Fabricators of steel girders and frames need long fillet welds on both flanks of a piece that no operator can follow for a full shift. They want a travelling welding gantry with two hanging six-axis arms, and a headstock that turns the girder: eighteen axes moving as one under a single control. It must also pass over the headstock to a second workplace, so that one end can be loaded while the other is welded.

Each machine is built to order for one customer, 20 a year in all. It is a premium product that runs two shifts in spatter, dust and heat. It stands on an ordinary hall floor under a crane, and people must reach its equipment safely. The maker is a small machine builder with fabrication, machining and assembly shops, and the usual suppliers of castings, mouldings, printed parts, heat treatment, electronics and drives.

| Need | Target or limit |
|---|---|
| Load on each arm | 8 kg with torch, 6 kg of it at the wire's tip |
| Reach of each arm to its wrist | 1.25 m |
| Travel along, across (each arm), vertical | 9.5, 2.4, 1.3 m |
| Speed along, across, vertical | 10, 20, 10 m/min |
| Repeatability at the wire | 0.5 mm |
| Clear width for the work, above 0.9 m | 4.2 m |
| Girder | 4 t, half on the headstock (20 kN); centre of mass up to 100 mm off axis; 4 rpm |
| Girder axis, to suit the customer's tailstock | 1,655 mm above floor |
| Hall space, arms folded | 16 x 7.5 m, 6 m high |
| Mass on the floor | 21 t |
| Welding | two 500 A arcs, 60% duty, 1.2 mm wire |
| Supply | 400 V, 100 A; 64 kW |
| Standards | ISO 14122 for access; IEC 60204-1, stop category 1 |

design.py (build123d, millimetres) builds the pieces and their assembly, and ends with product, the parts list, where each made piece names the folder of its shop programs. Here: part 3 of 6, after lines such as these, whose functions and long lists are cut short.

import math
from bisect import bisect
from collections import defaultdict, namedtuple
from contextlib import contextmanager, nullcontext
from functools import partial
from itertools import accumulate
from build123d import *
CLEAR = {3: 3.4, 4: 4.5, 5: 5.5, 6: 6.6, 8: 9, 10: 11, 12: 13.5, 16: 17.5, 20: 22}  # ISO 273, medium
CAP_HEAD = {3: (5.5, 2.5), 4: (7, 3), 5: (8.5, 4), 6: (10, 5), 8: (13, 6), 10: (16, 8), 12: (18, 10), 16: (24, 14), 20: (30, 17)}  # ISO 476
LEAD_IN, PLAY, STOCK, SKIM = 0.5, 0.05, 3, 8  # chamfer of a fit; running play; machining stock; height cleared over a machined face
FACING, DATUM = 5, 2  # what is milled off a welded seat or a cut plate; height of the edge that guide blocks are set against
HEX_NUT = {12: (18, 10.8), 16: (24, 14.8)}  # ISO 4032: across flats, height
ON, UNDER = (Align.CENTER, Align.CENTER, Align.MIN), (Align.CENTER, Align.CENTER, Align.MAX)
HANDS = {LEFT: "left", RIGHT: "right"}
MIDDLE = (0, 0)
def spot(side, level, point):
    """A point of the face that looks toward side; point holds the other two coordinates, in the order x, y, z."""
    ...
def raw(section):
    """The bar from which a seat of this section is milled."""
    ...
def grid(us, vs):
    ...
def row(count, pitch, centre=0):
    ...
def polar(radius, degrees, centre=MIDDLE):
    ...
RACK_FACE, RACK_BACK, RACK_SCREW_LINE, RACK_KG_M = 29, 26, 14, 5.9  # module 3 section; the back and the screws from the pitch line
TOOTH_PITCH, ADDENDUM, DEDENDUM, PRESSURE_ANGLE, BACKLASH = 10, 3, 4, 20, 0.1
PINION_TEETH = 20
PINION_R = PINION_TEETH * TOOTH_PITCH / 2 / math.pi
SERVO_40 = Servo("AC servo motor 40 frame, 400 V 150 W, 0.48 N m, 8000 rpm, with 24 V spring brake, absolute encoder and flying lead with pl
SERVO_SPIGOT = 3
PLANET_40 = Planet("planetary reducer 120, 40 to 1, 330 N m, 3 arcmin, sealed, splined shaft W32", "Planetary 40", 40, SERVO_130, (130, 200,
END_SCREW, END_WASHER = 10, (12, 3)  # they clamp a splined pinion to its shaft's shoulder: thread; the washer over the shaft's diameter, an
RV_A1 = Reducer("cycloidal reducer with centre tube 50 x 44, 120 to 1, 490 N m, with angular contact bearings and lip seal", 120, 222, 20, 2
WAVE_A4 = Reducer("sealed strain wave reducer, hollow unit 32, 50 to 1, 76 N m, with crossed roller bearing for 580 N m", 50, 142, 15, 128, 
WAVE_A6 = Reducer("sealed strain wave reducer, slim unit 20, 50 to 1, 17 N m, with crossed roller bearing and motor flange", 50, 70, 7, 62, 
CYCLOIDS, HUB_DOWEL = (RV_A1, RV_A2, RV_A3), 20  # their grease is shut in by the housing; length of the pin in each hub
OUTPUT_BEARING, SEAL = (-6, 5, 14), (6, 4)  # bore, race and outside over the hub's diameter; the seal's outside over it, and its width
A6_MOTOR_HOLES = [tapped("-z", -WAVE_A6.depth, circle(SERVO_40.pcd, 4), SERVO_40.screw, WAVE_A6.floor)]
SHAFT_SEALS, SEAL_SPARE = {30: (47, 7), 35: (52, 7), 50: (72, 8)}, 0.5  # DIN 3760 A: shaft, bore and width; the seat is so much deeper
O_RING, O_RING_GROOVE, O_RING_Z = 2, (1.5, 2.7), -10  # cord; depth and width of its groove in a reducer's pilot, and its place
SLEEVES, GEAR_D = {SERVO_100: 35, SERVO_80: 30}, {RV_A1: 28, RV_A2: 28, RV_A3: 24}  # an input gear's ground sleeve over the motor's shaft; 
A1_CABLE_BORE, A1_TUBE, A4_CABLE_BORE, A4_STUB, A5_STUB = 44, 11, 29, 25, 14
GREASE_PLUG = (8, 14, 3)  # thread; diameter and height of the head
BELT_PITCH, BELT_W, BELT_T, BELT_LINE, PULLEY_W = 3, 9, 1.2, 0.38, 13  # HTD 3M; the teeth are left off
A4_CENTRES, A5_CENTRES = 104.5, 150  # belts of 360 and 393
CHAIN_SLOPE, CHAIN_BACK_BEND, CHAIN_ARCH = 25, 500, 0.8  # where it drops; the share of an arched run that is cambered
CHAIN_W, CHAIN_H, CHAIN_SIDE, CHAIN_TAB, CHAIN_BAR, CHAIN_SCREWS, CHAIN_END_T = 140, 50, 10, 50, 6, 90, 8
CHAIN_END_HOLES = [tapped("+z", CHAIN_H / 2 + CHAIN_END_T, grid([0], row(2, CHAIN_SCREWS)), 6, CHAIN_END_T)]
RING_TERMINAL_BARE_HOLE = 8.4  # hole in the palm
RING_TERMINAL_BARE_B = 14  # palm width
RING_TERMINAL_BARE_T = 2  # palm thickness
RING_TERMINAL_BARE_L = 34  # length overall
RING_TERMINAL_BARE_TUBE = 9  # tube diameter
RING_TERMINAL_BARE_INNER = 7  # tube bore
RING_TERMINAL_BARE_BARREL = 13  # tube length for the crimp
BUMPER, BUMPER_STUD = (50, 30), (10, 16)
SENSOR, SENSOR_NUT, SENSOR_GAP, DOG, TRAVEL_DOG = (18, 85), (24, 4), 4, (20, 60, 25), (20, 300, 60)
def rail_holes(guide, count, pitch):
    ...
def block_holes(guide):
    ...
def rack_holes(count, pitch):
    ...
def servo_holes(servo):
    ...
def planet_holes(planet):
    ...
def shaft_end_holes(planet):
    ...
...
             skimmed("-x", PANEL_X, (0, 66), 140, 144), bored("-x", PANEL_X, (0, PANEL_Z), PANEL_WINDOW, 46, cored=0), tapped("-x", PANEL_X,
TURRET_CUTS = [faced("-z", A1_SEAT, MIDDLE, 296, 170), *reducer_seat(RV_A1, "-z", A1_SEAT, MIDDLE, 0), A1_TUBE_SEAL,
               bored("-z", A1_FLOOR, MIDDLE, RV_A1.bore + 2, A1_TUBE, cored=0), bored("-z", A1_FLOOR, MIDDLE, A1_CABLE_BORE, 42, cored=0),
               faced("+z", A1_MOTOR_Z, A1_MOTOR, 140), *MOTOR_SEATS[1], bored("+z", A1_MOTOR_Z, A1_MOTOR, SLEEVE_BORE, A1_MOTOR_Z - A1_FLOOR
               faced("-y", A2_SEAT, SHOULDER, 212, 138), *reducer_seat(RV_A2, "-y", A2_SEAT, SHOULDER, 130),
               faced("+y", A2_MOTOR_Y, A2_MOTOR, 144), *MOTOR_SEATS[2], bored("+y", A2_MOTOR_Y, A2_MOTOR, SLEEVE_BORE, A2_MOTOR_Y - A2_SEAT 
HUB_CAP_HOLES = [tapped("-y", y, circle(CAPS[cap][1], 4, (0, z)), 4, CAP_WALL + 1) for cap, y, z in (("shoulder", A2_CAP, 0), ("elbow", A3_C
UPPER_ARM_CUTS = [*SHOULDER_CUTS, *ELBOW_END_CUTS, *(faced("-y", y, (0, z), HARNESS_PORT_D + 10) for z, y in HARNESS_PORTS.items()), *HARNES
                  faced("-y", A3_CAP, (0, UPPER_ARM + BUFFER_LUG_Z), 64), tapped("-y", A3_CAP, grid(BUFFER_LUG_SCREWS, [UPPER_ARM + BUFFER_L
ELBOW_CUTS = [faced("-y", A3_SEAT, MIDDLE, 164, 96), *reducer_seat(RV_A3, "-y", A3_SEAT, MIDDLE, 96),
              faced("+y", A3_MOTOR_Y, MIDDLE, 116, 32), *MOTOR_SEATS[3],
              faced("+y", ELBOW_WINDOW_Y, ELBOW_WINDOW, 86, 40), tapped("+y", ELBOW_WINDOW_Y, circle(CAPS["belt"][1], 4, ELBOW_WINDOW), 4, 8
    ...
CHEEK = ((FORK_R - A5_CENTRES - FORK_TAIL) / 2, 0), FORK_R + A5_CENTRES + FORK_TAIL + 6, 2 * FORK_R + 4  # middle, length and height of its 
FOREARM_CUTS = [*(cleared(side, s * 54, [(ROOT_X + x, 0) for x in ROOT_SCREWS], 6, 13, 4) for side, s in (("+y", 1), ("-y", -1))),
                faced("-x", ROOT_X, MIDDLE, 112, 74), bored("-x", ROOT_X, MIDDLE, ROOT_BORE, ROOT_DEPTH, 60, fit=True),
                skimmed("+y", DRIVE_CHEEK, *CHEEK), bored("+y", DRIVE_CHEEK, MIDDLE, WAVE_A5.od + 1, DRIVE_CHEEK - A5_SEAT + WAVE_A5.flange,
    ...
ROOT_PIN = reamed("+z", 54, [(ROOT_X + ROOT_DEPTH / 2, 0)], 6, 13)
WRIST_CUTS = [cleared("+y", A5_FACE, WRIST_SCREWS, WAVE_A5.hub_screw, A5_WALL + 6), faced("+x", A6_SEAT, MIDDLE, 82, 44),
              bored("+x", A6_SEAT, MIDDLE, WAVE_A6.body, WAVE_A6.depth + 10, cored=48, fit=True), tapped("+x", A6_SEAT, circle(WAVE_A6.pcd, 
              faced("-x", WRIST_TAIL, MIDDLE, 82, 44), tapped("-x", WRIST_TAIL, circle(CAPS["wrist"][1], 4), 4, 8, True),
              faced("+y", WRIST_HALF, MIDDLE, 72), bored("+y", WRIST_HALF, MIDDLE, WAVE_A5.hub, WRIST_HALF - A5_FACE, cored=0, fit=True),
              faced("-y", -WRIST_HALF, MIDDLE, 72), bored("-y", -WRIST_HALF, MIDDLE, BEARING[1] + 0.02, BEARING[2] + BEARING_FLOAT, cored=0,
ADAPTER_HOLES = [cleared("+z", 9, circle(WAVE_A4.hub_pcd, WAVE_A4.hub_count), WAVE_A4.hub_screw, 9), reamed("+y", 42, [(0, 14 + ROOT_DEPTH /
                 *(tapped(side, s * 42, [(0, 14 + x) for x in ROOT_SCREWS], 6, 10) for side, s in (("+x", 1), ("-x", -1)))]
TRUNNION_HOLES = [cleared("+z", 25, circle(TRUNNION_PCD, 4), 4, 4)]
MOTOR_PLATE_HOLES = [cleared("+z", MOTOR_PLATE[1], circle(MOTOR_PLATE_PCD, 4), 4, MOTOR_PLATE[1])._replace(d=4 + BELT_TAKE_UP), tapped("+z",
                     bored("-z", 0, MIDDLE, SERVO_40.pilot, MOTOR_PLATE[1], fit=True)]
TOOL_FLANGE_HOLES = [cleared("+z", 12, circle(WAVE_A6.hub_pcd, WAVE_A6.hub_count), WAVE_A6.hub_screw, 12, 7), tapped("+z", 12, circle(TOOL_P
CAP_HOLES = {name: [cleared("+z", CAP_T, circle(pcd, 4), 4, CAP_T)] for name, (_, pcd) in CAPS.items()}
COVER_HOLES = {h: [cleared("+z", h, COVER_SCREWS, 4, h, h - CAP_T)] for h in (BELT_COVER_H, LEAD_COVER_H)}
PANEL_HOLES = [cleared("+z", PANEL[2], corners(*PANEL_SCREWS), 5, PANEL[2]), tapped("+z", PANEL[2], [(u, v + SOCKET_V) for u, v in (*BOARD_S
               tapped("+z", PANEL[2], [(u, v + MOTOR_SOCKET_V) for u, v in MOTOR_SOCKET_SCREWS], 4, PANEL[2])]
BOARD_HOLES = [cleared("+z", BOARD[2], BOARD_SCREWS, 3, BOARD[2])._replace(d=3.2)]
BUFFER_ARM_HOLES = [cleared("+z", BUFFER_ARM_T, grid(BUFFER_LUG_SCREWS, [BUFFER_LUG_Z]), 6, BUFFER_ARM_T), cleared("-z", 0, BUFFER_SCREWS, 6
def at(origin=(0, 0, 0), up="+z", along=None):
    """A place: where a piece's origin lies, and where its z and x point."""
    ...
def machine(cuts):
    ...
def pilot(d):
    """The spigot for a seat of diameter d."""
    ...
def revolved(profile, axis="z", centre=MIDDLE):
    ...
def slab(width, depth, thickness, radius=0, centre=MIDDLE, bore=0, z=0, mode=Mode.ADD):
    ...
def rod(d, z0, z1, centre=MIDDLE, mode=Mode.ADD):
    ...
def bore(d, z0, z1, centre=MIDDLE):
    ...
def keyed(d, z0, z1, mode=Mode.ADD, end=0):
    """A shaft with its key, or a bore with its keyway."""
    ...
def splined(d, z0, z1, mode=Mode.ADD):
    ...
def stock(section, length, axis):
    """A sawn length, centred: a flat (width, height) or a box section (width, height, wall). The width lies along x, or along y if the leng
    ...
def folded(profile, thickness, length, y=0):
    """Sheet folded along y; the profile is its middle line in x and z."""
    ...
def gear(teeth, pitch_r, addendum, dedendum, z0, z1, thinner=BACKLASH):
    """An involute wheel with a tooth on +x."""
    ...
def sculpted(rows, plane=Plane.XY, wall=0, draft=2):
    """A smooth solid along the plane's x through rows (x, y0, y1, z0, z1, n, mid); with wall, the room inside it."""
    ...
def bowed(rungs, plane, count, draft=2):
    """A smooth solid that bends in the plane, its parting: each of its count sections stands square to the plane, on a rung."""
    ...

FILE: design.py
def make_rack_seat(bar):
    with BuildPart() as part:
        stock(raw(X_RACK_SEAT), SEAT_LENGTH[bar], "y")
        machine(RACK_SEAT_CUTS[bar])
    return part.part


def make_bed_cap():
    with BuildPart() as part:
        slab(*BED_CAP, radius=24, bore=20)
        machine(BED_CAP_HOLES)
    return part.part


def make_end_stop():
    with BuildPart() as part:
        slab(*END_STOP, radius=20)
        machine(END_STOP_HOLES)
    return part.part


def make_tray_sleeper():
    with BuildPart() as part:
        stock(SLEEPER, SLEEPER_LENGTH, "x")
        machine(SLEEPER_HOLES)
    return part.part


def make_trip_dog():
    with BuildPart() as part:
        stock(DOG[::2], DOG[1], "y")
    return part.part


def make_travel_dog():
    with BuildPart() as part:
        stock(TRAVEL_DOG[::2], TRAVEL_DOG[1], "y")
    return part.part


def make_bed_apron(feet):
    with BuildPart() as part:
        folded(APRON, APRON_T, SECTION[feet] - SHEET_GAP)
        machine(APRON_HOLES[feet])
    return part.part


def make_drip_strip(feet):
    with BuildPart() as part:
        slab(DRIP_STRIP[0], SECTION[feet] - SHEET_GAP, DRIP_STRIP[1], radius=3)
        machine(DRIP_STRIP_HOLES[feet])
    return part.part


def make_cable_tray(feet):
    with BuildPart() as part:
        folded(X_TRAY, TRAY_T, SECTION[feet] - SHEET_GAP)
        machine(TRAY_HOLES[feet])
    return part.part


def make_anchor_tray():
    with BuildPart() as part:
        folded(X_TROUGH, TRAY_T, SECTION[LONG] - SHEET_GAP)
        with BuildSketch():
            with Locations((0, TROUGH_PORT_Y)):
                SlotOverall(*TROUGH_PORT, rotation=90)
        extrude(amount=TRAY_T, mode=Mode.SUBTRACT)
        machine(ANCHOR_TRAY_HOLES)
    return part.part


def make_chain_trough(feet, holes=()):
    with BuildPart() as part:
        folded(X_TROUGH, TRAY_T, SECTION[feet] - SHEET_GAP)
        machine(holes)
    return part.part

def make_glide_bar():
    with BuildPart() as part:
        stock(GLIDE_BAR, GLIDE_LENGTH, "y")
        machine(GLIDE_BAR_HOLES)
    return part.part


def saddle_blank():
    with BuildPart() as part:
        slab(*SADDLE[:2], PLATE_T + FACING, radius=10, centre=(0, SADDLE_Y), z=-DATUM)
    return part.part


def make_saddle():
    with BuildPart() as part:
        add(saddle_blank())
        machine([*SADDLE_FACES, *SADDLE_HOLES])
    return part.part


def make_drive_hood_half():
    with BuildPart() as part:
        folded(HOOD, HOOD_T, HOOD_W)
        machine(HOOD_HOLES)
    return part.part


def make_front_column():
    with BuildPart() as part:
        stock((COLUMN_W, FRONT_COLUMN[0], COLUMN_WALL), FRONT_COLUMN[1], "z")
        machine(FRONT_COLUMN_HOLES)
    return part.part


def make_towing_column():
    with BuildPart() as part:
        stock((COLUMN_W, FRONT_COLUMN[0], COLUMN_WALL), FRONT_COLUMN[1], "z")
        machine(TOWING_COLUMN_HOLES)
    return part.part


def make_rear_column(holes):
    with BuildPart() as part:
        stock((COLUMN_W, REAR_COLUMN[0], COLUMN_WALL), REAR_COLUMN[1], "z")
        machine(holes)
    return part.part


def flange_blank(size, face, radius=10, way=CABLE_WAY):
    """With the stock for the face that is milled after welding."""
    with BuildPart() as part:
        slab(*size[:2], size[2] + face.depth, radius=radius, bore=way, z=-face.depth * (face.side == "-z"))
    return part.part


def make_faced_flange(size, cuts, **outline):
    with BuildPart() as part:
        add(flange_blank(size, cuts[-1], **outline))
        machine(cuts)
    return part.part


def make_strut_tube():
    with BuildPart() as part:
        stock(STRUT, STRUT_LENGTH, "z")
    return part.part


def make_strut_flange():
    with BuildPart() as part:
        slab(*STRUT_FLANGE, radius=12, bore=20)
        machine(STRUT_FLANGE_HOLES)
    return part.part


def make_outrigger_tube():
    with BuildPart() as part:
        stock(OUTRIGGER, OUTRIGGER_LENGTH, "z")
        machine(OUTRIGGER_HOLES)
    return part.part


def make_outrigger_flange():
    with BuildPart() as part:
        slab(*OUTRIGGER_FLANGE, radius=12, bore=20)
        machine(OUTRIGGER_FLANGE_HOLES)
    return part.part


def make_buffer_flange():
    with BuildPart() as part:
        slab(*OUTRIGGER_FLANGE, radius=12)
        machine(BUFFER_FLANGE_HOLES)
    return part.part


def make_tow_arm():
    with BuildPart() as part:
        stock(TOW_ARM, TOW_LENGTH, "z")
    return part.part


def make_tow_flange():
    with BuildPart() as part:
        slab(*TOW_FLANGE, radius=8, bore=12)
        machine(TOW_FLANGE_HOLES)
    return part.part


def make_tow_bracket():
    with BuildPart() as part:
        folded(TOW_BRACKET, BRACKET_T, TOW_BRACKET_W)
        machine(TOW_BRACKET_HOLES)
    return part.part


def make_deck_beam():
    with BuildPart() as part:
        stock(DECK_BEAM, BEAM_LENGTH, "x")
    return part.part


def make_deck_joist():
    with BuildPart() as part:
        stock(DECK_BEAM, DECK_DEPTH - 2 * DECK_BEAM[0], "y")
    return part.part


def make_side_tie():
    with BuildPart() as part:
        stock(DECK_BEAM, TIE_LENGTH, "y")
    return part.part


def make_deck_plate():
    with BuildPart() as part:
        slab(DECK_LENGTH, DECK_DEPTH - 10, DECK_T, radius=5, centre=(DECK_X, 0))
        machine(DECK_PLATE_HOLES)
    return part.part


def make_cable_duct():
    with BuildPart() as part:
        folded(DUCT, DUCT_T, DUCT_LENGTH)
        machine(DUCT_HOLES)
    return part.part


def make_duct_lid():
    with BuildPart() as part:
        folded(DUCT_LID, DUCT_T, DUCT_LENGTH)
        machine(DUCT_LID_HOLES)
    return part.part


def make_deck_end_plate():
    with BuildPart() as part:
        slab(*DECK_END_PLATE, radius=12)
        machine(DECK_END_HOLES)
    return part.part


def make_rail_foot():
    with BuildPart() as part:
        slab(*RAIL_FOOT, radius=4)
    return part.part


def make_rail_post():
    with BuildPart() as part:
        with BuildSketch():
            Rectangle(HANDRAIL[0], HANDRAIL_H - 13, align=(Align.CENTER, Align.MIN))
            with Locations((0, HANDRAIL_H)):
                Circle(HANDRAIL[0] / 2 + 2 * PLAY, mode=Mode.SUBTRACT)
        extrude(amount=RAIL_POST_T)
    return part.part


def make_sawn_length(section, length, axis):
    with BuildPart() as part:
        stock(section, length, axis)
    return part.part


def make_ladder_bracket():
    with BuildPart() as part:
        slab(*LADDER_BRACKET, radius=5)
        machine(LADDER_BRACKET_HOLES)
    return part.part


def make_ladder_stay():
    with BuildPart() as part:
        slab(*LADDER_STAY, radius=5)
        machine(LADDER_STAY_HOLES)
    return part.part


def make_drip_ledge():
    with BuildPart() as part:
        folded(DRIP_LEDGE, TRAY_T, LEDGE_LENGTH)
        machine(DRIP_LEDGE_HOLES)
    return part.part


def make_beam_front_web():
    with BuildPart() as part:
        slab(BEAM_LENGTH, BEAM_H, BEAM_T)
        machine(BEAM_FRONT_HOLES)
    return part.part


def make_beam_rear_web():
    with BuildPart() as part:
        slab(BEAM_LENGTH, BEAM_H, BEAM_T)
    return part.part


def make_beam_top_flange():
    with BuildPart() as part:
        slab(BEAM_LENGTH, BEAM_D - 2 * BEAM_T, BEAM_T)
        machine(BEAM_TOP_HOLES)
    return part.part


def make_beam_bottom_flange():
    with BuildPart() as part:
        slab(BEAM_LENGTH, BEAM_D - 2 * BEAM_T, BEAM_T, bore=20)
    return part.part


def make_beam_diaphragm():
    with BuildPart() as part:
        slab(BEAM_D - 2 * BEAM_T, BEAM_H - 2 * BEAM_T, DIAPHRAGM_T, radius=30, bore=DIAPHRAGM_BORE)
    return part.part


def make_beam_end_plate():
    with BuildPart() as part:
        slab(BEAM_D, BEAM_H, DIAPHRAGM_T, radius=3)
    return part.part


def make_cross_rail_seat():
    with BuildPart() as part:
        stock(raw(Y_RAIL_SEAT), math.prod(Y_RAIL_SCREWS) / 2, "x")
        machine(CROSS_RAIL_SEAT_CUTS)
    return part.part


def make_cross_rack_seat():
    with BuildPart() as part:
        stock(raw(Y_RACK_SEAT), math.prod(Y_RACK_SEAT_SCREWS) / 2, "x")
        machine(CROSS_RACK_SEAT_CUTS)
    return part.part


def lift_riser_blank():
    with BuildPart() as part:
        slab(*RISER_BLANK, radius=STOCK, centre=(0, RISER[1] / 2), z=DATUM - FACING)
    return part.part


def make_lift_riser():
    with BuildPart() as part:
        add(lift_riser_blank())
        machine([*RISER_FACES, *RISER_HOLES])
    return part.part


def make_spacing_plate():
    with BuildPart() as part:
        slab(*SPACING_PLATE, radius=6, centre=((SPACING_PLATE[0] - PLATE_T) / 2, 0))
        machine(SPACING_PLATE_HOLES)
    return part.part


def make_lift_drive_plate(hand):
    with BuildPart() as part:
        slab(*LIFT_PLATE, radius=10, centre=(0, -LIFT_PLATE_DROP))
        machine(lift_plate_holes(hand))
    return part.part


def make_lubricator_plate():
    with BuildPart() as part:
        slab(*LUBE_PLATE, radius=6)
        machine(LUBE_PLATE_HOLES)
    return part.part


def make_mast(hand):
    with BuildPart() as part:
        stock(MAST, MAST_LENGTH, "z")
        machine(mast_holes(hand))
    return part.part


def make_mast_seat(hand):
    with BuildPart() as part:
        stock(raw(MAST_SEAT), MAST_SEAT_LENGTH, "z")
        machine(mast_seat_cuts(hand))
    return part.part


def make_mast_cap():
    with BuildPart() as part:
        slab(*MAST[:2], MAST_CAP_T, radius=15)
    return part.part


def make_sensor_plate():
    with BuildPart() as part:
        slab(*SENSOR_PLATE, radius=10, centre=(25 - SENSOR_PLATE[0] / 2, 0))
        machine(SENSOR_PLATE_HOLES)
    return part.part


def make_chain_arm():
    with BuildPart() as part:
        folded(CHAIN_ARM, BRACKET_T, CHAIN_ARM_W)
        machine(CHAIN_ARM_HOLES)
    return part.part


def make_chain_plate():
    with BuildPart() as part:
        slab(*CHAIN_PLATE, radius=5)
        machine(CHAIN_PLATE_HOLES)
    return part.part


def make_feeder_plate():
    with BuildPart() as part:
        slab(*FEEDER_PLATE, radius=10)
        machine(FEEDER_PLATE_HOLES)
    return part.part


def make_floor_plate():
    with BuildPart() as part:
        slab(*FLOOR_PLATE, radius=10)
        machine(FLOOR_PLATE_HOLES)
    return part.part


def make_pedestal_shelf():
    with BuildPart() as part:
        slab(PEDESTAL_IN, SHELF_D, PEDESTAL_T)
    return part.part


def make_pedestal_roof():
    with BuildPart() as part:
        slab(*ROOF)
    return part.part


def make_gear_guard_half():
    with BuildPart() as part:
        folded(GEAR_GUARD, GEAR_GUARD_T, GEAR_GUARD_H)
    return part.part


def make_forearm_adapter():
    with BuildPart() as part:
        add(revolved(ADAPTER))
        machine(ADAPTER_HOLES)
    return part.part


def make_wrist_trunnion():
    with BuildPart() as part:
        add(revolved(TRUNNION))
        machine(TRUNNION_HOLES)
    return part.part


def make_tool_flange():
    with BuildPart() as part:
        add(revolved(TOOL_FLANGE))
        machine([*TOOL_FLANGE_HOLES, *GAUGE_HOLES["flange"]])
    return part.part


def make_cable_sleeve():
    with BuildPart() as part:
        add(revolved(CABLE_SLEEVE))
    return part.part


def make_motor_plate():
    with BuildPart() as part:
        rod(MOTOR_PLATE[0], 0, MOTOR_PLATE[1])
        machine(MOTOR_PLATE_HOLES)
    return part.part


def make_socket_panel():
    with BuildPart() as part:
        slab(*PANEL, radius=6)
        bore(SOCKET[1] + 1, 0, PANEL[2], (0, SOCKET_V))
        slab(*MOTOR_SOCKET_PORT, PANEL[2], radius=3, centre=(0, MOTOR_SOCKET_V), mode=Mode.SUBTRACT)
        machine(PANEL_HOLES)
    return part.part


def make_brake_board():
    with BuildPart() as part:
        slab(*BOARD)
        machine(BOARD_HOLES)
    return part.part


def make_buffer_plate():
    with BuildPart() as part:
        slab(*BUFFER_PLATE, radius=14)
        machine(BUFFER_HOLES)
    return part.part


def make_stop_block():
    with BuildPart() as part:
        slab(*STOP_BLOCK, radius=12, z=-STOP_BLOCK[2] / 2)
        machine(STOP_BLOCK_HOLES)
    return part.part


def make_cross_tray(hand):
    with BuildPart() as part:
        folded(Y_TRAY, TRAY_T, Y_TRAY_LENGTH)
        with BuildSketch(Plane.YZ.offset(hand * Y_TRAY[0][0])):
            with Locations((TRAY_PORT_X - BEAM_LENGTH / 4, TRAY_PORT_Z)):
                SlotOverall(*TRAY_PORT)
        extrude(amount=TRAY_T, both=True, mode=Mode.SUBTRACT)
        machine(CROSS_TRAY_HOLES)
    return part.part


def carriage_blank(hand):
    with BuildPart() as part:
        with BuildSketch(Plane.XY.offset(-DATUM)) as outline:
            with Locations((hand * (CARRIAGE_OUT - CARRIAGE_IN) / 2, CARRIAGE_H / 2)):
                Rectangle(CARRIAGE_IN + CARRIAGE_OUT, CARRIAGE_H)
            with Locations((-hand * HORN[0] / 2, HORN_V)):
                Rectangle(*HORN)
            fillet(outline.vertices(), 10)
        extrude(amount=PLATE_T + FACING)
    return part.part


def make_carriage_plate(hand):
    with BuildPart() as part:
        add(carriage_blank(hand))
        machine([*carriage_faces(hand), *carriage_holes(hand)])
    return part.part


def make_chain_post(hand):
    width, height, v = POST_WINDOW
    with BuildPart() as part:
        folded(CHAIN_POST, BRACKET_T, CHAIN_POST_W, -hand * CHAIN_POST_U)
        with BuildSketch(Plane.YZ.offset(CARRIAGE_BACK)):
            with Locations((-hand * Z_CHAIN_U, v)):
                RectangleRounded(width, height, 15)
        extrude(amount=BRACKET_T, mode=Mode.SUBTRACT)
        with BuildSketch(Plane.XY.offset(Z_CHAIN_FIXED - CARRIAGE_Z)):
            with Locations((0, -hand * (POST_TONGUE[0] - CHAIN_POST_W / 2))):
                Rectangle(2 * CHAIN_POST[-1][0], CHAIN_POST_W)
        extrude(amount=CHAIN_H, mode=Mode.SUBTRACT)
        machine(chain_post_holes(hand))
    return part.part


def tube_from(x):
    """Sweeps the handrail's tube along the line in hand, which rises from this x."""
    d, wall = HANDRAIL
    with BuildSketch() as ring:
        with Locations((x, 0)):
            Circle(d / 2)
            Circle(d / 2 - wall, mode=Mode.SUBTRACT)
    sweep(ring.sketch)


def make_handrail(span, height, radius):
    with BuildPart() as part:
        with BuildLine(Plane.XZ):
            FilletPolyline((-span / 2, 0), (-span / 2, height), (span / 2, height), (span / 2, 0), radius=radius)
        tube_from(-span / 2)
    return part.part


def make_ladder_hoop():
    """It rises from the deck, arches outboard, and returns below the deck to the side of a stile."""
    span, height, drop, radius = LADDER_HOOP
    spring = height - span / 2
    with BuildPart() as part:
        with BuildLine(Plane.XZ):
            Line((0, 0), (0, spring))
            ThreePointArc((0, spring), (span / 2, height), (span, spring))
            FilletPolyline((span, spring), (span, -drop), (LADDER_HOOP_END, -drop), radius=radius)
        tube_from(0)
    return part.part


def make_back_guard():
    straight = BACK_GUARD_REACH - BACK_GUARD_R
    with BuildPart() as part:
        with BuildSketch():
            with BuildLine():
                Line((0, -BACK_GUARD_R), (straight, -BACK_GUARD_R))
                CenterArc((straight, 0), BACK_GUARD_R, -90, 180)
                Line((straight, BACK_GUARD_R), (0, BACK_GUARD_R))
            trace(line_width=BACK_GUARD[0])
        extrude(amount=BACK_GUARD[1] / 2, both=True)
    return part.part


def make_pedestal_base():
    with BuildPart() as part:
        slab(*PEDESTAL_BASE, radius=10)
        slab(PEDESTAL_W - 300, PEDESTAL_D - 260, PEDESTAL_BASE[2], radius=60, mode=Mode.SUBTRACT)
        machine(PEDESTAL_BASE_HOLES)
    return part.part


def pedestal_front_blank():
    with BuildPart() as part:
        slab(PEDESTAL_W, PEDESTAL_H, FRONT_T, centre=(0, PEDESTAL_H / 2))
        bore(FACEPLATE_BORE, 0, FRONT_T, (0, SPINDLE_V))
        for x in BRUSHES:
            slab(*(size + 2 * BRUSH_WALL + 3 for size in BRUSH), FRONT_T, radius=8, centre=(x, SPINDLE_V), mode=Mode.SUBTRACT)
    return part.part


def make_pedestal_front():
    with BuildPart() as part:
        add(pedestal_front_blank())
        machine([*PEDESTAL_FRONT_HOLES, *PEDESTAL_FRONT_SEATS])
    return part.part


def make_guard_lug():
    with BuildPart() as part:
        slab(*GUARD_LUG, radius=3)
        machine(GUARD_LUG_HOLES)
    return part.part


def make_mesh_block():
    with BuildPart() as part:
        stock(MESH_BLOCK[1:], MESH_BLOCK[0], "x")
        machine(MESH_BLOCK_HOLES)
    return part.part


def make_flat_ring(size, holes):
    inside, outside, thickness = size
    with BuildPart() as part:
        rod(outside, 0, thickness)
        bore(inside, 0, thickness)
        machine(holes)
    return part.part


def make_pedestal_side():
    with BuildPart() as part:
        with BuildSketch():
            Polygon((FRONT_T, 0), (PEDESTAL_D, 0), (PEDESTAL_D, PEDESTAL_H - ROOF_DROP), (CREST_D + PEDESTAL_T, PEDESTAL_H), (FRONT_T, PEDESTAL_H), align=None)
            with Locations(PEDESTAL_PORT):
                Circle(CABLE_HOLE / 2, mode=Mode.SUBTRACT)
        extrude(amount=PEDESTAL_T)
        machine(PEDESTAL_SIDE_HOLES)
    return part.part

def make_pedestal_crest():
    with BuildPart() as part:
        with BuildSketch():
            Rectangle(PEDESTAL_IN, CREST_H)
            with Locations((0, 20)):
                SlotOverall(*VENT, mode=Mode.SUBTRACT)
        extrude(amount=PEDESTAL_T)
    return part.part


def make_pedestal_door():
    with BuildPart() as part:
        with BuildSketch():
            RectangleRounded(*DOOR[:2], 4)
            with Locations(*grid(row(3, 260), row(5, 24))):
                SlotOverall(200, 8, mode=Mode.SUBTRACT)
        extrude(amount=DOOR[2])
        machine(DOOR_HOLES)
    return part.part


def faceplate_blank():
    with BuildPart() as part:
        slab(*FACEPLATE[:2], FACEPLATE[2] + FACEPLATE_SKIM)
    return part.part


def make_faceplate():
    throat, foot, foot_h, depth = T_SLOT
    with BuildPart() as part:
        add(faceplate_blank())
        machine([FACEPLATE_TOOLING, *FACEPLATE_CUTS, *FACEPLATE_HOLES])
        with BuildSketch(Plane.YZ):
            with Locations(*grid(T_SLOTS, [FACEPLATE[2] - depth])):
                Rectangle(throat, depth, align=(Align.CENTER, Align.MIN))
                Rectangle(foot, foot_h, align=(Align.CENTER, Align.MIN))
        extrude(amount=FACEPLATE[0], both=True, mode=Mode.SUBTRACT)
    return part.part


# ---------------------------------------------------------------- arm castings: the skin as cast, its cores with their prints, then the machining
def casting(skin, cores, cuts):
    with BuildPart() as part:
        add(skin)
        for core in cores:
            add(core, mode=Mode.SUBTRACT)
        machine(cuts)
    return part.part


def joined(*bodies):
    with BuildPart() as part:
        for body in bodies:
            add(body)
    return part.part


def arm_base_skin():
    with BuildPart() as part:
        with BuildSketch(Plane.XY.offset(-STOCK)):
            RectangleRounded(*BASE_FOOT[:2], 34)
        extrude(amount=BASE_FOOT[2] + STOCK, taper=2)
        with BuildSketch(Plane.XY.offset(-STOCK)):
            with Locations((PANEL_X - 2 * STOCK + BASE_BOSS[0] / 2, 0)):
                RectangleRounded(*BASE_BOSS[:2], 8)
        extrude(amount=BASE_BOSS[2] + STOCK, taper=1.5)
        add(revolved(BASE_SHELL))
        add(revolved(BASE_WELL), mode=Mode.SUBTRACT)
    return part.part


def arm_base_cores():
    return [revolved(BASE_CORE)]


def make_arm_base():
    return casting(arm_base_skin(), arm_base_cores(), [BASE_TOOLING, *BASE_CUTS, *GAUGE_HOLES["base"]])


def turret_skin():
    with BuildPart() as part:
        add(revolved(TURRET_DISC))
        for lean in (-1.2, 1.2):  # draft of the underside, both ways from the parting
            split(bisect_by=Plane.XY.offset(A1_SEAT - 5).rotated((lean, 0, 0)))
        add(revolved(TURRET_PAD, "z", A1_MOTOR))
        add(bowed(TURRET_NECK, Plane.XZ, 20))
        add(revolved(TURRET_RIM, "y", SHOULDER))
        add(revolved(TURRET_NICHE, "y", A2_MOTOR), mode=Mode.SUBTRACT)
    return part.part


def turret_cores():
    return [revolved(TURRET_A1_CORE), revolved(TURRET_A2_CORE, "y", SHOULDER)]


def make_turret():
    return casting(turret_skin(), turret_cores(), [TURRET_TOOLING, *TURRET_CUTS, *GAUGE_HOLES["turret"]])


def upper_arm_skin():
    with BuildPart() as part:
        add(bowed(UPPER_LINK, Plane.YZ, 30))
        for lean in (-1.2, 1.2):  # draft of the skirts' rims, both ways from the parting
            split(bisect_by=Plane.XZ.offset(-SKIRT - 5).rotated((0, 0, lean)))
        add(revolved(A2_HUB, "y"))
        add(revolved(A3_HUB, "y", (0, UPPER_ARM)))
        add(revolved(BUFFER_LUG, "y", (0, UPPER_ARM + BUFFER_LUG_Z)))
    return part.part


def upper_arm_cores():
    with BuildPart() as core:
        add(bowed(UPPER_LINK_ROOM, Plane.YZ, 14))
        for hub, centre, cap, y in ((A2_HUB_CORE, MIDDLE, "shoulder", A2_CAP), (A3_HUB_CORE, (0, UPPER_ARM), "elbow", A3_CAP)):
            with Locations(at(spot("-y", y + CAP_WALL, centre), "-y")):  # the wall round the well in which the cap lies
                Cylinder(CAPS[cap][0] / 2 + STOCK + LINK_WALL, 80, align=ON, mode=Mode.SUBTRACT)
            add(revolved(hub, "y", centre))
    return [core.part]


def make_upper_arm():
    return casting(upper_arm_skin(), upper_arm_cores(), [UPPER_ARM_TOOLING, *UPPER_ARM_CUTS, *HUB_CAP_HOLES, *GAUGE_HOLES["upper arm"]])


def elbow_skin():
    with BuildPart() as part:
        add(sculpted(ELBOW_BODY, Plane.XZ))
        add(revolved(ELBOW_BARREL, "y"))
        add(revolved(ELBOW_NICHE, "y"), mode=Mode.SUBTRACT)
        add(sculpted(ELBOW_EAR, Plane.ZX))
        add(revolved(ELBOW_NOSE, "x", (0, ELBOW_RISE)))
        for boss in (ELBOW_PAD, ELBOW_PULLEY_BOSS):
            add(revolved(boss, "x", (0, A4_MOTOR_Z)))
        add(revolved(ELBOW_WINDOW_BOSS, "y", ELBOW_WINDOW))
    return part.part


def elbow_cores():
    return [revolved(ELBOW_A3_CORE, "y"), joined(sculpted(ELBOW_ROOM, Plane.XZ), sculpted(ELBOW_EAR_ROOM, Plane.ZX), revolved(ELBOW_A4_CORE, "x", (0, ELBOW_RISE)),
                                                 revolved(ELBOW_MOTOR_CORE, "x", (0, A4_MOTOR_Z)), revolved(ELBOW_WINDOW_CORE, "y", ELBOW_WINDOW))]


def make_elbow():
    return casting(elbow_skin(), elbow_cores(), [*ELBOW_CUTS, *GAUGE_HOLES["elbow"]])


def cheek_outline(inset=0, tail=FORK_TAIL):
    """Round about the wrist and the A5 motor, waisted between them, and drawn out toward the elbow."""
    r, turn = FORK_R - inset, math.degrees(math.asin(A5_CENTRES / 2 / (FORK_R + FORK_WAIST_R)))
    with BuildSketch() as outline:
        with BuildLine():
            ThreePointArc(polar(r, -90 - turn), (r, 0), polar(r, 90 + turn))
            for s in (-1, 1):
                RadiusArc(polar(r, s * (90 + turn)), polar(r, s * (90 - turn), A5_MOTOR), s * (FORK_WAIST_R + inset))
                CenterArc(A5_MOTOR, r, s * (90 - turn), s * turn)
            add(Edge.make_ellipse(tail, r, Plane(A5_MOTOR), 90, 270))
        make_face()
    return outline.sketch


def forearm_skin():
    lean = 1.5  # of the cheeks' faces, from the parting to the top
    with BuildPart() as fork:
        extrude(Plane.XZ * cheek_outline(), amount=100, both=True)
        with BuildSketch():
            with Locations((CHEEK[0][0], (DRIVE_CHEEK + IDLE_CHEEK) / 2)):
                Rectangle(CHEEK[1] + 20, DRIVE_CHEEK - IDLE_CHEEK + 2 * STOCK + lean)
            RectangleRounded(2 * FORK_THROAT, 2 * FORK_GAP, 10, mode=Mode.SUBTRACT)
        extrude(amount=FORK_R + 5, both=True, taper=lean, mode=Mode.INTERSECT)
    with BuildPart() as part:
        add(sculpted(FOREARM_BODY))
        add(revolved(FOREARM_COLLAR, "x"))
        add(fork.part)
        with Locations(Rot(0, ARM_RANGE[4][1], 0) * at((FORK_R + 20, 0, 0), "+x")):  # room for the torch's mount with the wrist folded back
            Cylinder(FORK_GAP, FLANGE_X, align=ON, mode=Mode.SUBTRACT)
        for side, s in (("+z", 1), ("-z", -1)):
            with BuildSketch(*(Plane(at((x, 2, s * FOREARM_RECESS[2]), side)) for x in FOREARM_RECESSES)):
                RectangleRounded(*FOREARM_RECESS[:2], 8)
            extrude(amount=8, taper=-30, mode=Mode.SUBTRACT)
    return part.part


def forearm_cores():
    return [joined(sculpted(FOREARM_BODY, wall=LINK_WALL), revolved(FOREARM_ROOT_CORE, "x"), revolved(FOREARM_BAY_CORE, "y", A5_MOTOR))]


def make_forearm():
    return casting(forearm_skin(), forearm_cores(), [*FOREARM_CUTS, ROOT_PIN, *GAUGE_HOLES["forearm"]])


def wrist_skin():
    return joined(revolved(WRIST_BODY, "x"), revolved(WRIST_BARREL, "y"))


def wrist_cores():
    return [revolved(WRIST_CORE, "x")]


def make_wrist():
    return casting(wrist_skin(), wrist_cores(), [*WRIST_CUTS, *GAUGE_HOLES["wrist"]])


def make_cap(name):
    d, pcd = CAPS[name]
    with BuildPart() as part:
        add(revolved([(0, 0), (d / 2, 0), (d / 2, CAP_T, 1), (pcd / 2 - 5, CAP_T), (pcd / 2 - 9, CAP_T + CAP_CROWN, 3), (0, CAP_T + CAP_CROWN)]))
        add(revolved([(0, 0), (pcd / 2 - 7, 0), (pcd / 2 - 11, CAP_CROWN), (0, CAP_CROWN)]), mode=Mode.SUBTRACT)
        if name == "belt":
            bore(CAP_PORT, 0, CAP_T + CAP_CROWN, (CAP_PORT_X, 0))
        machine(CAP_HOLES[name])
    return part.part


def make_cheek_cover(height):
    with BuildPart() as part:
        extrude(cheek_outline(), amount=COVER_RIM, dir=(0, 0, 1))
        loft([Pos(0, 0, COVER_RIM + share * (height - COVER_RIM)) * cheek_outline(inset, tail) for share, inset, tail in COVER_CROWN])
        with BuildPart(mode=Mode.SUBTRACT):
            loft([Pos(0, 0, share * (height - COVER_WALL)) * cheek_outline(inset + COVER_WALL * (1 - share / 2), tail - 9 * COVER_WALL * (1 - share)) for share, inset, tail in COVER_CROWN])
            for point in COVER_SCREWS:
                bore(14, 0, height, point)
        machine(COVER_HOLES[height])
    return part.part


def make_buffer_arm():
    with BuildPart() as part:
        with BuildSketch() as outline:
            Polygon(*BUFFER_ARM, align=None)
            fillet(outline.vertices(), 8)
        extrude(amount=BUFFER_ARM_T)
        machine(BUFFER_ARM_HOLES)
    return part.part


# ---------------------------------------------------------------- bought parts
def make_cap_screw(thread, length):
    head, key = CAP_HEAD[thread]
    with BuildPart() as part:
        rod(thread, -length, 0)
        rod(head, 0, thread)
        with BuildSketch(Plane.XY.offset(thread)):
            RegularPolygon(key / 2, 6, major_radius=False)
        extrude(amount=-0.55 * thread, mode=Mode.SUBTRACT)
    return part.part


def hexagon(across, z0, z1, mode=Mode.ADD):
    with BuildSketch(Plane.XY.offset(z0)) as outline:
        RegularPolygon(across / 2, 6, major_radius=False)
    extrude(outline.sketch, z1 - z0, mode=mode)


def make_foot_screw():
    with BuildPart() as part:
        rod(20, -JACK_LENGTH, 0)
        rod(43, 0, 4)
        hexagon(27, 4, 18)
    return part.part


def make_nut(thread):
    across, height = HEX_NUT[thread]
    with BuildPart() as part:
        hexagon(across, 0, height)
        bore(thread, 0, height)
    return part.part


def make_dowel(d, length):
    with BuildPart() as part:
        rod(d, 0, length)
        chamfer(part.edges().filter_by(GeomType.CIRCLE), d / 10)
    return part.part


def make_anchor():
    with BuildPart() as part:
        rod(CLEAR[20] - 2 * PLAY, -FLOOR_PLATE[2], 0)  # the rod with the resin that fills the plate's hole; what is bonded into the floor is left off
        rod(56, 0, 4)
        with BuildSketch(Plane.XY.offset(4)):
            RegularPolygon(15, 6, major_radius=False)
        extrude(amount=18)
        rod(20, 22, 40)
    return part.part


def make_standoff():
    with BuildPart() as part:
        with BuildSketch():
            RegularPolygon(2.75, 6, major_radius=False)
        extrude(amount=STANDOFF)
        rod(3, -PANEL[2], 0)
        bore(3, STANDOFF - 8, STANDOFF)
    return part.part


def rail_section(guide, play=0):
    half, waist, h = guide.width / 2 + play, guide.waist / 2 + play, guide.height
    side = [(half, 0), (half, 0.3 * h), (waist, 0.45 * h), (waist, 0.6 * h), (half, 0.75 * h), (half, h + play)]
    with BuildSketch(Plane.YZ) as outline:
        Polygon(*side, *((-y, z) for y, z in reversed(side)), align=None)
    return outline.sketch


def make_rail(guide, length, screws):
    with BuildPart() as part:
        extrude(rail_section(guide), length / 2, both=True)
        machine([rail_holes(guide, *screws)])
    return part.part


def make_block(guide):
    with BuildPart() as part:
        slab(guide.length, guide.body - 2, guide.top - guide.gap - 1, z=guide.gap)
        slab(guide.steel, guide.body, guide.top - guide.gap, z=guide.gap)
        slab(guide.steel, guide.block, guide.flange, z=guide.top - guide.flange)
        extrude(rail_section(guide, PLAY), guide.length, both=True, mode=Mode.SUBTRACT)
        machine([block_holes(guide)])
    return part.part


def make_rack(length, screws, pin_holes=()):
    slope = math.tan(math.radians(PRESSURE_ANGLE))
    tip, root = TOOTH_PITCH / 4 - ADDENDUM * slope, TOOTH_PITCH / 4 + DEDENDUM * slope
    teeth = [p for x in row(length // TOOTH_PITCH, TOOTH_PITCH) for p in ((x - root, DEDENDUM), (x - tip, -ADDENDUM), (x + tip, -ADDENDUM), (x + root, DEDENDUM))]
    with BuildPart() as part:
        outline = Face(Wire.make_polygon([(-length / 2, RACK_BACK), (-length / 2, DEDENDUM), *teeth, (length / 2, DEDENDUM), (length / 2, RACK_BACK)]))
        extrude(outline, RACK_FACE, dir=(0, 0, 1))
        machine([rack_holes(*screws), *pin_holes])
    return part.part


def make_pinion():
    with BuildPart() as part:
        gear(PINION_TEETH, PINION_R, ADDENDUM, DEDENDUM, PLANET_40.reach - RACK_FACE, PLANET_40.reach - 1)
        splined(PLANET_40.shaft, 0, PLANET_40.reach, Mode.SUBTRACT)
    return part.part


def make_ring(inside, outside, z0, z1):
    with BuildPart() as part:
        rod(outside, z0, z1)
        bore(inside, z0, z1)
    return part.part


def servo_body(servo, z0, z1, inset=0):
    with BuildSketch(Plane.XY.offset(z0)) as outline:
        Rectangle(servo.frame - inset, servo.frame - inset)
        across = servo.pcd - CAP_HEAD[servo.screw][0] - 2 - inset
        Rectangle(across, across, rotation=45, mode=Mode.INTERSECT)
    extrude(outline.sketch, z1 - z0)


def servo_socket(servo):
    """The mouth of the keyed socket, or the flying lead's outlet: one cable carries power, brake and encoder."""
    return Vector(0, servo.frame / 2 + servo.socket, 0.17 * servo.frame - servo.stator)


def servo_bearings(servo):
    return 1 - servo.flange, 1 - servo.stator


def make_servo_bearing(servo):
    return make_ring(servo.shaft + PLAY, 2 * servo.shaft, 0, servo.flange - 2)


def make_servo_stator(servo):
    with BuildPart() as part:
        slab(servo.frame, servo.frame, servo.flange, radius=servo.frame / 10, z=-servo.flange)
        rod(pilot(servo.pilot), 0, SERVO_SPIGOT)
        servo_body(servo, -servo.stator, -servo.flange)
        with Locations(at(servo_socket(servo), "+y")):
            Cylinder(servo.frame / 8, servo.socket + 2, align=UNDER)
        bore(0.55 * servo.frame + 1, servo.flange - servo.stator, -servo.flange)
        bore(servo.shaft + 2 * PLAY, -servo.stator, SERVO_SPIGOT)
        for z in servo_bearings(servo):
            bore(2 * servo.shaft, z, z + servo.flange - 2)
        machine([servo_holes(servo)])
    return part.part


def make_servo_rotor(servo):
    brake, encoder = -servo.stator - servo.brake / 3, -servo.stator - servo.brake - servo.encoder / 2
    with BuildPart() as part:
        rod(servo.shaft, encoder, 5)
        keyed(servo.shaft, 5, servo.reach, end=2)
        rod(0.55 * servo.frame, servo.flange - servo.stator + 0.2, -servo.flange - 0.2)
        rod(0.6 * servo.frame, brake - 2, brake + 2)
        rod(0.45 * servo.frame, encoder, encoder + 2)
    return part.part


def make_servo_brake(servo):
    back, disc = -servo.stator - servo.brake, -servo.stator - servo.brake / 3
    with BuildPart() as part:
        servo_body(servo, back, -servo.stator, 1)
        bore(0.6 * servo.frame + 2, disc - 2.3, disc + 2.3)
        bore(servo.shaft + 2, back, -servo.stator)
    return part.part


def make_servo_encoder(servo):
    front = -servo.stator - servo.brake
    with BuildPart() as part:
        servo_body(servo, front - servo.encoder, front, servo.frame / 10)
        chamfer(part.edges().group_by(Axis.Z)[0], servo.frame / 20)
        bore(0.45 * servo.frame + 4, front - servo.encoder / 2 - 1, front)
    return part.part


def make_planet_case(planet):
    with BuildPart() as part:
        slab(*planet.flange, radius=12, z=-planet.flange[2])
        rod(pilot(planet.pilot), 0, 20)
        rod(planet.body, 40 - planet.length, -planet.flange[2])
        slab(planet.servo.frame, planet.servo.frame, 40, radius=planet.servo.frame / 10, z=-planet.length)
        bore(planet.servo.pilot, -planet.length, 6 - planet.length)
        bore(45 + PLAY, -planet.length, 65 - planet.length)
        bore(0.8 * planet.body, 65 - planet.length, -25)
        bore(planet.shaft + 8 + PLAY, -25, 20)
        machine(planet_holes(planet))
    return part.part


def make_planet_carrier(planet):
    shoulder = planet.reach - (RACK_FACE if planet.shaft == PLANET_40.shaft else SLEW_FACE)
    with BuildPart() as part:
        rod(0.8 * planet.body - 1, 65.2 - planet.length, -25.2)
        rod(planet.shaft + 8, -26, shoulder)
        splined(planet.shaft, shoulder, planet.reach - 2)
        machine(shaft_end_holes(planet))
        bore(21, 65 - planet.length, 111 - planet.length)
    return part.part


def make_end_washer(planet):
    return make_ring(CLEAR[END_SCREW], planet.shaft + END_WASHER[0], 0, END_WASHER[1])


def make_planet_sun(planet):
    """z = 0 is the motor's face."""
    with BuildPart() as part:
        rod(45, 8, 64)
        rod(20, 64, 110)
        keyed(planet.servo.shaft, 8, planet.servo.reach + 1, Mode.SUBTRACT)
    return part.part


def make_reducer_case(unit):
    floor = unit.floor - unit.depth
    with BuildPart() as part:
        rod(unit.od, 0, unit.flange)
        rod(pilot(unit.body), -unit.depth, unit.out - 6)
        bore(unit.hub + PLAY, floor, unit.out)
        bore(unit.hub + OUTPUT_BEARING[2], 1, unit.flange - 1)
        bore(unit.hub + SEAL[0], unit.out - 7 - SEAL[1], unit.out - 7)
        bore(unit.bore + PLAY, -unit.depth, floor)
        if unit in CYCLOIDS:
            add(make_ring(unit.body - 2 * O_RING_GROOVE[0], unit.body, *row(2, O_RING_GROOVE[1], O_RING_Z)), mode=Mode.SUBTRACT)
        if unit.offset:
            bore(GEAR_D[unit] + 1, -unit.depth, floor + 1, (-unit.offset, 0))
        if unit == WAVE_A6:
            bore(SERVO_40.pilot, -unit.depth, SERVO_SPIGOT + 1 - unit.depth)
            machine(A6_MOTOR_HOLES)
        machine(reducer_holes(unit)[:1])
    return part.part


def make_output_bearing(unit, outer):
    inside, race, outside = (unit.hub + d for d in OUTPUT_BEARING)
    return make_ring(race + PLAY, outside, 1, unit.flange - 1) if outer else make_ring(inside, race - PLAY, 1.1, unit.flange - 1.1)


def make_lip_seal(unit):
    r, (depth, width), top = pilot(unit.hub) / 2, SEAL, unit.out - 7
    with BuildPart() as part:
        add(revolved([(r + depth / 2, top), (r + 0.6, top), (r, top - width + 1), (r + 1, top - width), (r + 1.4, top - 1), (r + 2, top - 1), (r + 2, top - width), (r + depth / 2, top - width)]))
    return part.part


def make_reducer_output(unit):
    floor = unit.floor - unit.depth
    with BuildPart() as part:
        rod(pilot(unit.hub), floor + 1, unit.out)
        add(make_output_bearing(unit, outer=False), mode=Mode.SUBTRACT)
        if unit == RV_A1:
            rod(unit.bore, -unit.depth - A1_TUBE, floor + 1)
            chamfer(part.edges().sort_by(Axis.Z)[0], 1)
            bore(A1_CABLE_BORE, -unit.depth - A1_TUBE, unit.out)
        else:
            bore(unit.bore + 2 * PLAY, floor, unit.out if unit == WAVE_A4 else unit.out - 2)
        machine(reducer_holes(unit)[1:])
        if unit in CYCLOIDS:
            machine([hub_pin(unit, "+z", unit.out, HUB_DOWEL / 2)])
    return part.part


def make_input_gear(servo, d, length):
    """A reducer's input, keyed on its motor's shaft; z = 0 is the motor's face."""
    with BuildPart() as part:
        rod(d, 6, length)
        chamfer(part.edges().filter_by(GeomType.CIRCLE), LEAD_IN)
        if servo in SLEEVES:
            r, end = SLEEVES[servo] / 2, servo.reach + 4
            add(revolved([(0, 6), (r, 6), (r, end - 4), (r - 1.5, end), (0, end)]))
        keyed(servo.shaft, 6, servo.reach + 1, Mode.SUBTRACT)
    return part.part


def make_shaft_seal(shaft):
    """The air side lies on z = 0; the lip is drawn as it sits on the shaft."""
    (od, w), r = SHAFT_SEALS[shaft], shaft / 2
    rim = od / 2 + 0.04
    with BuildPart() as part:
        add(revolved([(r + 1.5, 0), (rim - 0.6, 0), (rim, 0.7), (rim, w - 0.7), (rim - 0.6, w), (rim - 2.2, w), (rim - 2.2, 2), (r + 2.2, 2), (r + 2.4, w - 0.5), (r + 1.5, w - 0.5), (r, w - 2)]))
    return part.part


def make_o_ring(unit):
    with BuildPart() as part:
        Torus(unit.body / 2 - O_RING_GROOVE[0] + O_RING / 2, O_RING / 2)
    return part.part


def make_grease_plug():
    thread, head, height = GREASE_PLUG
    with BuildPart() as part:
        rod(thread, -thread, 0)
        rod(head, 0, height)
        hexagon(4, -1, height, Mode.SUBTRACT)
    return part.part


def make_wave_generator(unit, stub, cable_bore=0):
    with BuildPart() as part:
        rod(unit.bore, -unit.depth - 1, unit.out - 3)
        keyed(unit.bore, -unit.depth - stub, -unit.depth - 1, end=1)
        if cable_bore:
            bore(cable_bore, -unit.depth - stub, unit.out)
    return part.part


def pulley_r(teeth):
    return teeth * BELT_PITCH / 2 / math.pi - BELT_LINE


def make_pulley(teeth, shaft, flanged=True):
    with BuildPart() as part:
        rod(2 * pulley_r(teeth), -PULLEY_W / 2, PULLEY_W / 2)
        chamfer(part.edges().filter_by(GeomType.CIRCLE), 1)
        for z in (-PULLEY_W / 2, PULLEY_W / 2 - 1) if flanged else ():
            rod(2 * pulley_r(teeth) + 5, z, z + 1)
        keyed(shaft, -PULLEY_W / 2, PULLEY_W / 2, Mode.SUBTRACT)
    return part.part

def make_belt(teeth, centres):
    """The motor's pulley at the origin, the other along x."""
    small, large = map(pulley_r, teeth)
    leaves = 90 + math.degrees(math.asin((large - small) / centres))
    with BuildPart() as part:
        for grow, mode in ((BELT_T, Mode.ADD), (0.02, Mode.SUBTRACT)):
            first, second = [polar(small + grow, a) for a in (leaves, 180, -leaves)], [polar(large + grow, a, (centres, 0)) for a in (-leaves, 0, leaves)]
            with BuildSketch():
                with BuildLine():
                    ThreePointArc(*first)
                    Line(first[2], second[0])
                    ThreePointArc(*second)
                    Line(second[2], first[0])
                make_face()
            extrude(amount=BELT_W / 2, both=True, mode=mode)
    return part.part


def make_bearing_ring(outer):
    d, od, width = BEARING
    return make_ring((d + od) / 2 + PLAY, od, 0, width) if outer else make_ring(d, (d + od) / 2 - PLAY, 0, width)


def chain_arch(chain):
    """An arched moving run: cambered from the top of the bend, and levelling out into its end bracket."""
    with BuildLine() as line:
        camber = TangentArc((0, chain.radius), (-CHAIN_ARCH * chain.moving, chain.radius - CHAIN_ARCH * chain.drop), tangent=(-1, 0))
        TangentArc(camber @ 1, (-chain.moving, chain.radius - chain.drop), tangent=camber % 1)
    return line.wire()


def chain_line(chain, beyond=0):
    """The middle of a cable chain that is bent about the origin: the fixed run below and the moving run above, both toward -x."""
    radius, fixed, moving, drop, arched = chain
    with BuildLine() as line:
        Line((-fixed - beyond, -radius), (0, -radius))
        if arched:
            ThreePointArc((0, -radius), (radius, 0), (0, radius))
            add(chain_arch(chain))
            if beyond:
                Line((-moving, radius - drop), (-moving - beyond, radius - drop))
        elif drop:
            ThreePointArc((0, -radius), (radius, 0), chain_landing(chain)[0])
            FilletPolyline(*chain_landing(chain), (-moving - beyond, radius - drop), radius=CHAIN_BACK_BEND)
        else:
            ThreePointArc((0, -radius), (radius, 0), (0, radius))
            Line((0, radius), (-moving - beyond, radius))
    return Wire(line.edges())


def make_chain(chain, pitch, gap):
    """gap lies between the links' crossbars."""
    (radius, fixed, moving, drop, _), path = chain, chain_line(chain)
    links = round(path.length / pitch)
    beside = lambda s, off: (path @ (s / path.length)) + (path % (s / path.length)).cross(Vector(0, 0, off))
    notch = [(-gap / 2, CHAIN_H / 2), (1 - gap / 2, CHAIN_H / 2 - CHAIN_BAR - 2), (gap / 2 - 1, CHAIN_H / 2 - CHAIN_BAR - 2), (gap / 2, CHAIN_H / 2)]
    outer, inner = ([(-fixed - CHAIN_TAB, -radius - side * CHAIN_H / 2), *(beside(path.length * k / links + s, side * off) for k in range(1, links) for s, off in notch),
                     (-moving - CHAIN_TAB, radius - drop + side * CHAIN_H / 2)] for side in (1, -1))
    room = Face(chain_line(chain, CHAIN_TAB).offset_2d(CHAIN_H / 2 - CHAIN_BAR))
    with BuildPart() as part:
        extrude(Plane.XZ * Face(Wire.make_polygon(outer + inner[::-1])).translate((0, 0, CHAIN_W / 2)), CHAIN_W, dir=(0, 1, 0))
        extrude(Plane.XZ.offset(CHAIN_W / 2 - CHAIN_SIDE) * room, CHAIN_W - 2 * CHAIN_SIDE, dir=(0, 1, 0), mode=Mode.SUBTRACT)
        machine([chain_holes(chain)])
    return part.part


def make_chain_end():
    """The bracket in which a chain's last link is pivoted."""
    with BuildPart() as part:
        slab(CHAIN_TAB, CHAIN_W + CHAIN_END_T, CHAIN_H + CHAIN_END_T, z=-CHAIN_H / 2)
        slab(CHAIN_TAB, CHAIN_W, CHAIN_H, z=-CHAIN_H / 2, mode=Mode.SUBTRACT)
        machine(CHAIN_END_HOLES)
    return part.part


def make_grommet(d, wall):
    with BuildPart() as part:
        add(revolved([(d / 2 - 1.5, -wall), (d / 2 - 0.5, -wall), (d / 2 + 0.04, 2 - wall), (d / 2 + 0.04, 0), (d / 2 + 3, 0), (d / 2 + 3, 2), (d / 2 - 1.5, 2, 1.5)]))
    return part.part


def make_tray_grommet(length, width):
    with BuildPart() as part:
        for grow, z0, z1, mode in ((0.08, -TRAY_T - 3, 0, Mode.ADD), (6, 0, 2, Mode.ADD), (-4, -TRAY_T - 3, 2, Mode.SUBTRACT)):
            with BuildSketch(Plane.XY.offset(z0)):
                SlotOverall(length + grow, width + grow)
            extrude(amount=z1 - z0, mode=mode)
    return part.part


def make_bumper():
    with BuildPart() as part:
        rod(BUMPER[0], 0, BUMPER[1])
        fillet(part.edges().sort_by(Axis.Z)[-1], 5)
        rod(BUMPER_STUD[0], -BUMPER_STUD[1], 0)
    return part.part


def make_buffer():
    with BuildPart() as part:
        rod(BUFFER[0], BUFFER_PLATE[2], BUFFER_PLATE[2] + BUFFER[1])
        fillet(part.edges().sort_by(Axis.Z)[-1], 18)
    return part.part


def make_sensor():
    """z = 0 is the sensing face."""
    with BuildPart() as part:
        rod(SENSOR[0], 0, SENSOR[1] - 12)
        rod(12, SENSOR[1] - 12, SENSOR[1])
    return part.part


def make_sensor_nut():
    with BuildPart() as part:
        with BuildSketch():
            RegularPolygon(SENSOR_NUT[0] / 2, 6, major_radius=False)
            Circle(SENSOR[0] / 2, mode=Mode.SUBTRACT)
        extrude(amount=SENSOR_NUT[1])
    return part.part


def make_ring_terminal_bare_lug():
    end = RING_TERMINAL_BARE_L - RING_TERMINAL_BARE_B / 2
    with BuildPart() as lug:
        with BuildSketch():
            Circle(RING_TERMINAL_BARE_B / 2)
            with Locations((RING_TERMINAL_BARE_B / 4, 0)):
                Rectangle(RING_TERMINAL_BARE_B / 2 + 0.2, RING_TERMINAL_BARE_B)
            Circle(RING_TERMINAL_BARE_HOLE / 2, mode=Mode.SUBTRACT)
        extrude(amount=RING_TERMINAL_BARE_T)
        with BuildSketch(Plane.YZ.offset(RING_TERMINAL_BARE_B / 2)):  # the flat palm opens into the tube
            with Locations((0, RING_TERMINAL_BARE_T / 2)):
                RectangleRounded(RING_TERMINAL_BARE_B, RING_TERMINAL_BARE_T, 0.2 * RING_TERMINAL_BARE_T)
        with BuildSketch(Plane.YZ.offset(end - RING_TERMINAL_BARE_BARREL)):
            with Locations((0, RING_TERMINAL_BARE_TUBE / 2)):
                RectangleRounded(RING_TERMINAL_BARE_TUBE, RING_TERMINAL_BARE_TUBE, RING_TERMINAL_BARE_TUBE / 2 - 0.02)  # as good as round
        loft()
        with BuildSketch(Plane.YZ.offset(end - RING_TERMINAL_BARE_BARREL)):
            with Locations((0, RING_TERMINAL_BARE_TUBE / 2)):
                Circle(RING_TERMINAL_BARE_TUBE / 2)
        extrude(amount=RING_TERMINAL_BARE_BARREL)
        with BuildSketch(Plane.YZ.offset(end)):
            with Locations((0, RING_TERMINAL_BARE_TUBE / 2)):
                Circle(RING_TERMINAL_BARE_INNER / 2)
        extrude(amount=-RING_TERMINAL_BARE_BARREL, mode=Mode.SUBTRACT)
        with Locations((end - RING_TERMINAL_BARE_BARREL + 1.3, 0, RING_TERMINAL_BARE_TUBE)):
            Cylinder(0.8, RING_TERMINAL_BARE_TUBE, mode=Mode.SUBTRACT)  # to see that the wire is home
    return lug.part


def make_feed_box():
    with BuildPart() as part:
        slab(*FEED_BOX, radius=12)
        fillet(part.edges().group_by(Axis.Z)[-1], 6)
        for y in row(3, 90):
            rod(50, FEED_BOX[2], FEED_BOX[2] + 25, (0, y))
    return part.part


def make_scanner():
    w, d, h = SCANNER
    with BuildPart() as part:
        slab(w, d, h, radius=18)
        fillet(part.edges().group_by(Axis.Z)[-1], 12)
        slab(40, d + 44, 6, radius=6)
        with Locations(at((0, d / 2, 0.6 * h), "+y")):
            Cylinder(24, 16)
        machine(SCANNER_HOLES)
    return part.part


def make_cabinet(size, doors, holes=(), lifting_bars=False):
    """A sheet steel case on two rails, with its doors, handles and vents toward +y."""
    w, d, h = size
    with BuildPart() as part:
        slab(w, d, h - 6, radius=10, z=6)
        slab(w + 16, d + 16, 20, radius=14, z=h - 20)
        for x in row(2, w - 80):
            slab(50, d + 70, 6, centre=(x, 0))
        with BuildSketch(Plane.XZ.offset(-d / 2)):
            with Locations(*grid(row(doors, w / doors - 10), [h / 2])):
                RectangleRounded(w / doors - 30, h - 100, 8)
        extrude(amount=-8)
        with Locations(*((x + w / doors / 2 - 60, d / 2 + 18, 0.55 * h) for x in row(doors, w / doors - 10))):
            Box(24, 20, 160)
        with Locations(*((x, d / 2 + 8, z) for x, z in grid(row(doors, w / doors - 10), row(6, 24, 200)))):
            Box(200, 10, 10, mode=Mode.SUBTRACT)
        for s in HANDS if lifting_bars else ():
            slab(16, d - 140, 16, radius=6, centre=(s * (w / 2 + 30), 0), z=h - 100)
            for y in row(2, d - 180):
                slab(30, 16, 16, centre=(s * (w / 2 + 15), y), z=h - 100)
        machine([cabinet_holes(size), *holes])
    return part.part


def make_stop_station():
    with BuildPart() as part:
        slab(*STOP_STATION, radius=8)
        slab(40, SCANNER[1] + 44, 6, radius=6)
        machine(SCANNER_HOLES)
    return part.part


def make_stop_button():
    with BuildPart() as part:
        add(revolved([(0, 60), (12, 60), (12, 76), (20, 76), (20, 90, 6), (0, 90)]))
    return part.part


def make_lubricator():
    d, h = LUBE_PUMP
    with BuildPart() as part:
        slab(LUBE_PLATE[0] - 14, h, 6, radius=6, centre=(0, h / 2))
        slab(d - 30, h - 4, LUBE_AXIS[1], radius=4, centre=(0, h / 2))
        add(revolved([(0, 0), (d / 2, 0, 5), (d / 2, h), (0, h)], "y", LUBE_AXIS))
        machine(LUBRICATOR_HOLES)
    return part.part


def make_grease_tank():
    with BuildPart() as part:
        add(revolved(GREASE_TANK, "y", LUBE_AXIS))
    return part.part


def make_feeder():
    (w, h, d), (head_w, head_h, head_d) = FEEDER, FEEDER_HEAD
    with BuildPart() as part:
        slab(w, h, d, radius=10)
        fillet(part.edges().group_by(Axis.Z)[-1], 8)
        slab(w + 44, h - 30, 6, radius=6)
        slab(head_w, 2 * head_h, head_d, radius=14, centre=(0, h / 2))
        slab(w - 24, h - 70, 4, radius=8, centre=(0, -22), z=d)  # the door over the drive rolls, with its hinges and latch
        with Locations(*(at((10 - w / 2, v, d + 2), "+y") for v in row(2, 110, -22))):
            Cylinder(5, 30)
        slab(12, 36, 10, radius=4, centre=(w / 2 - 26, -22), z=d)
        for u in row(2, 60):  # the rolls' pressure knobs
            add(revolved([(0, d), (8, d), (8, d + 10), (16, d + 10), (14, d + 30, 4), (0, d + 30)], "z", (u, h / 2 - 28)))
        with Locations(at((0, -h / 2, FEEDER_OUTLET), "-y")):  # the hose pack's connector
            Cylinder(20, 36, align=ON)
            Cylinder(26, 14, align=ON)
        machine(FEEDER_HOLES)
    return part.part


def make_spool_holder():
    w, h, boss = SPOOL_HOLDER
    with BuildPart() as part:
        slab(w, h, 6, radius=8)
        rod(SPOOL_SOCKET, 6, boss)
        bore(SPOOL_SPIGOT + PLAY, 0, boss)
        machine([*SPOOL_HOLDER_HOLES, *SPOOL_LOCK_HOLES])
    return part.part
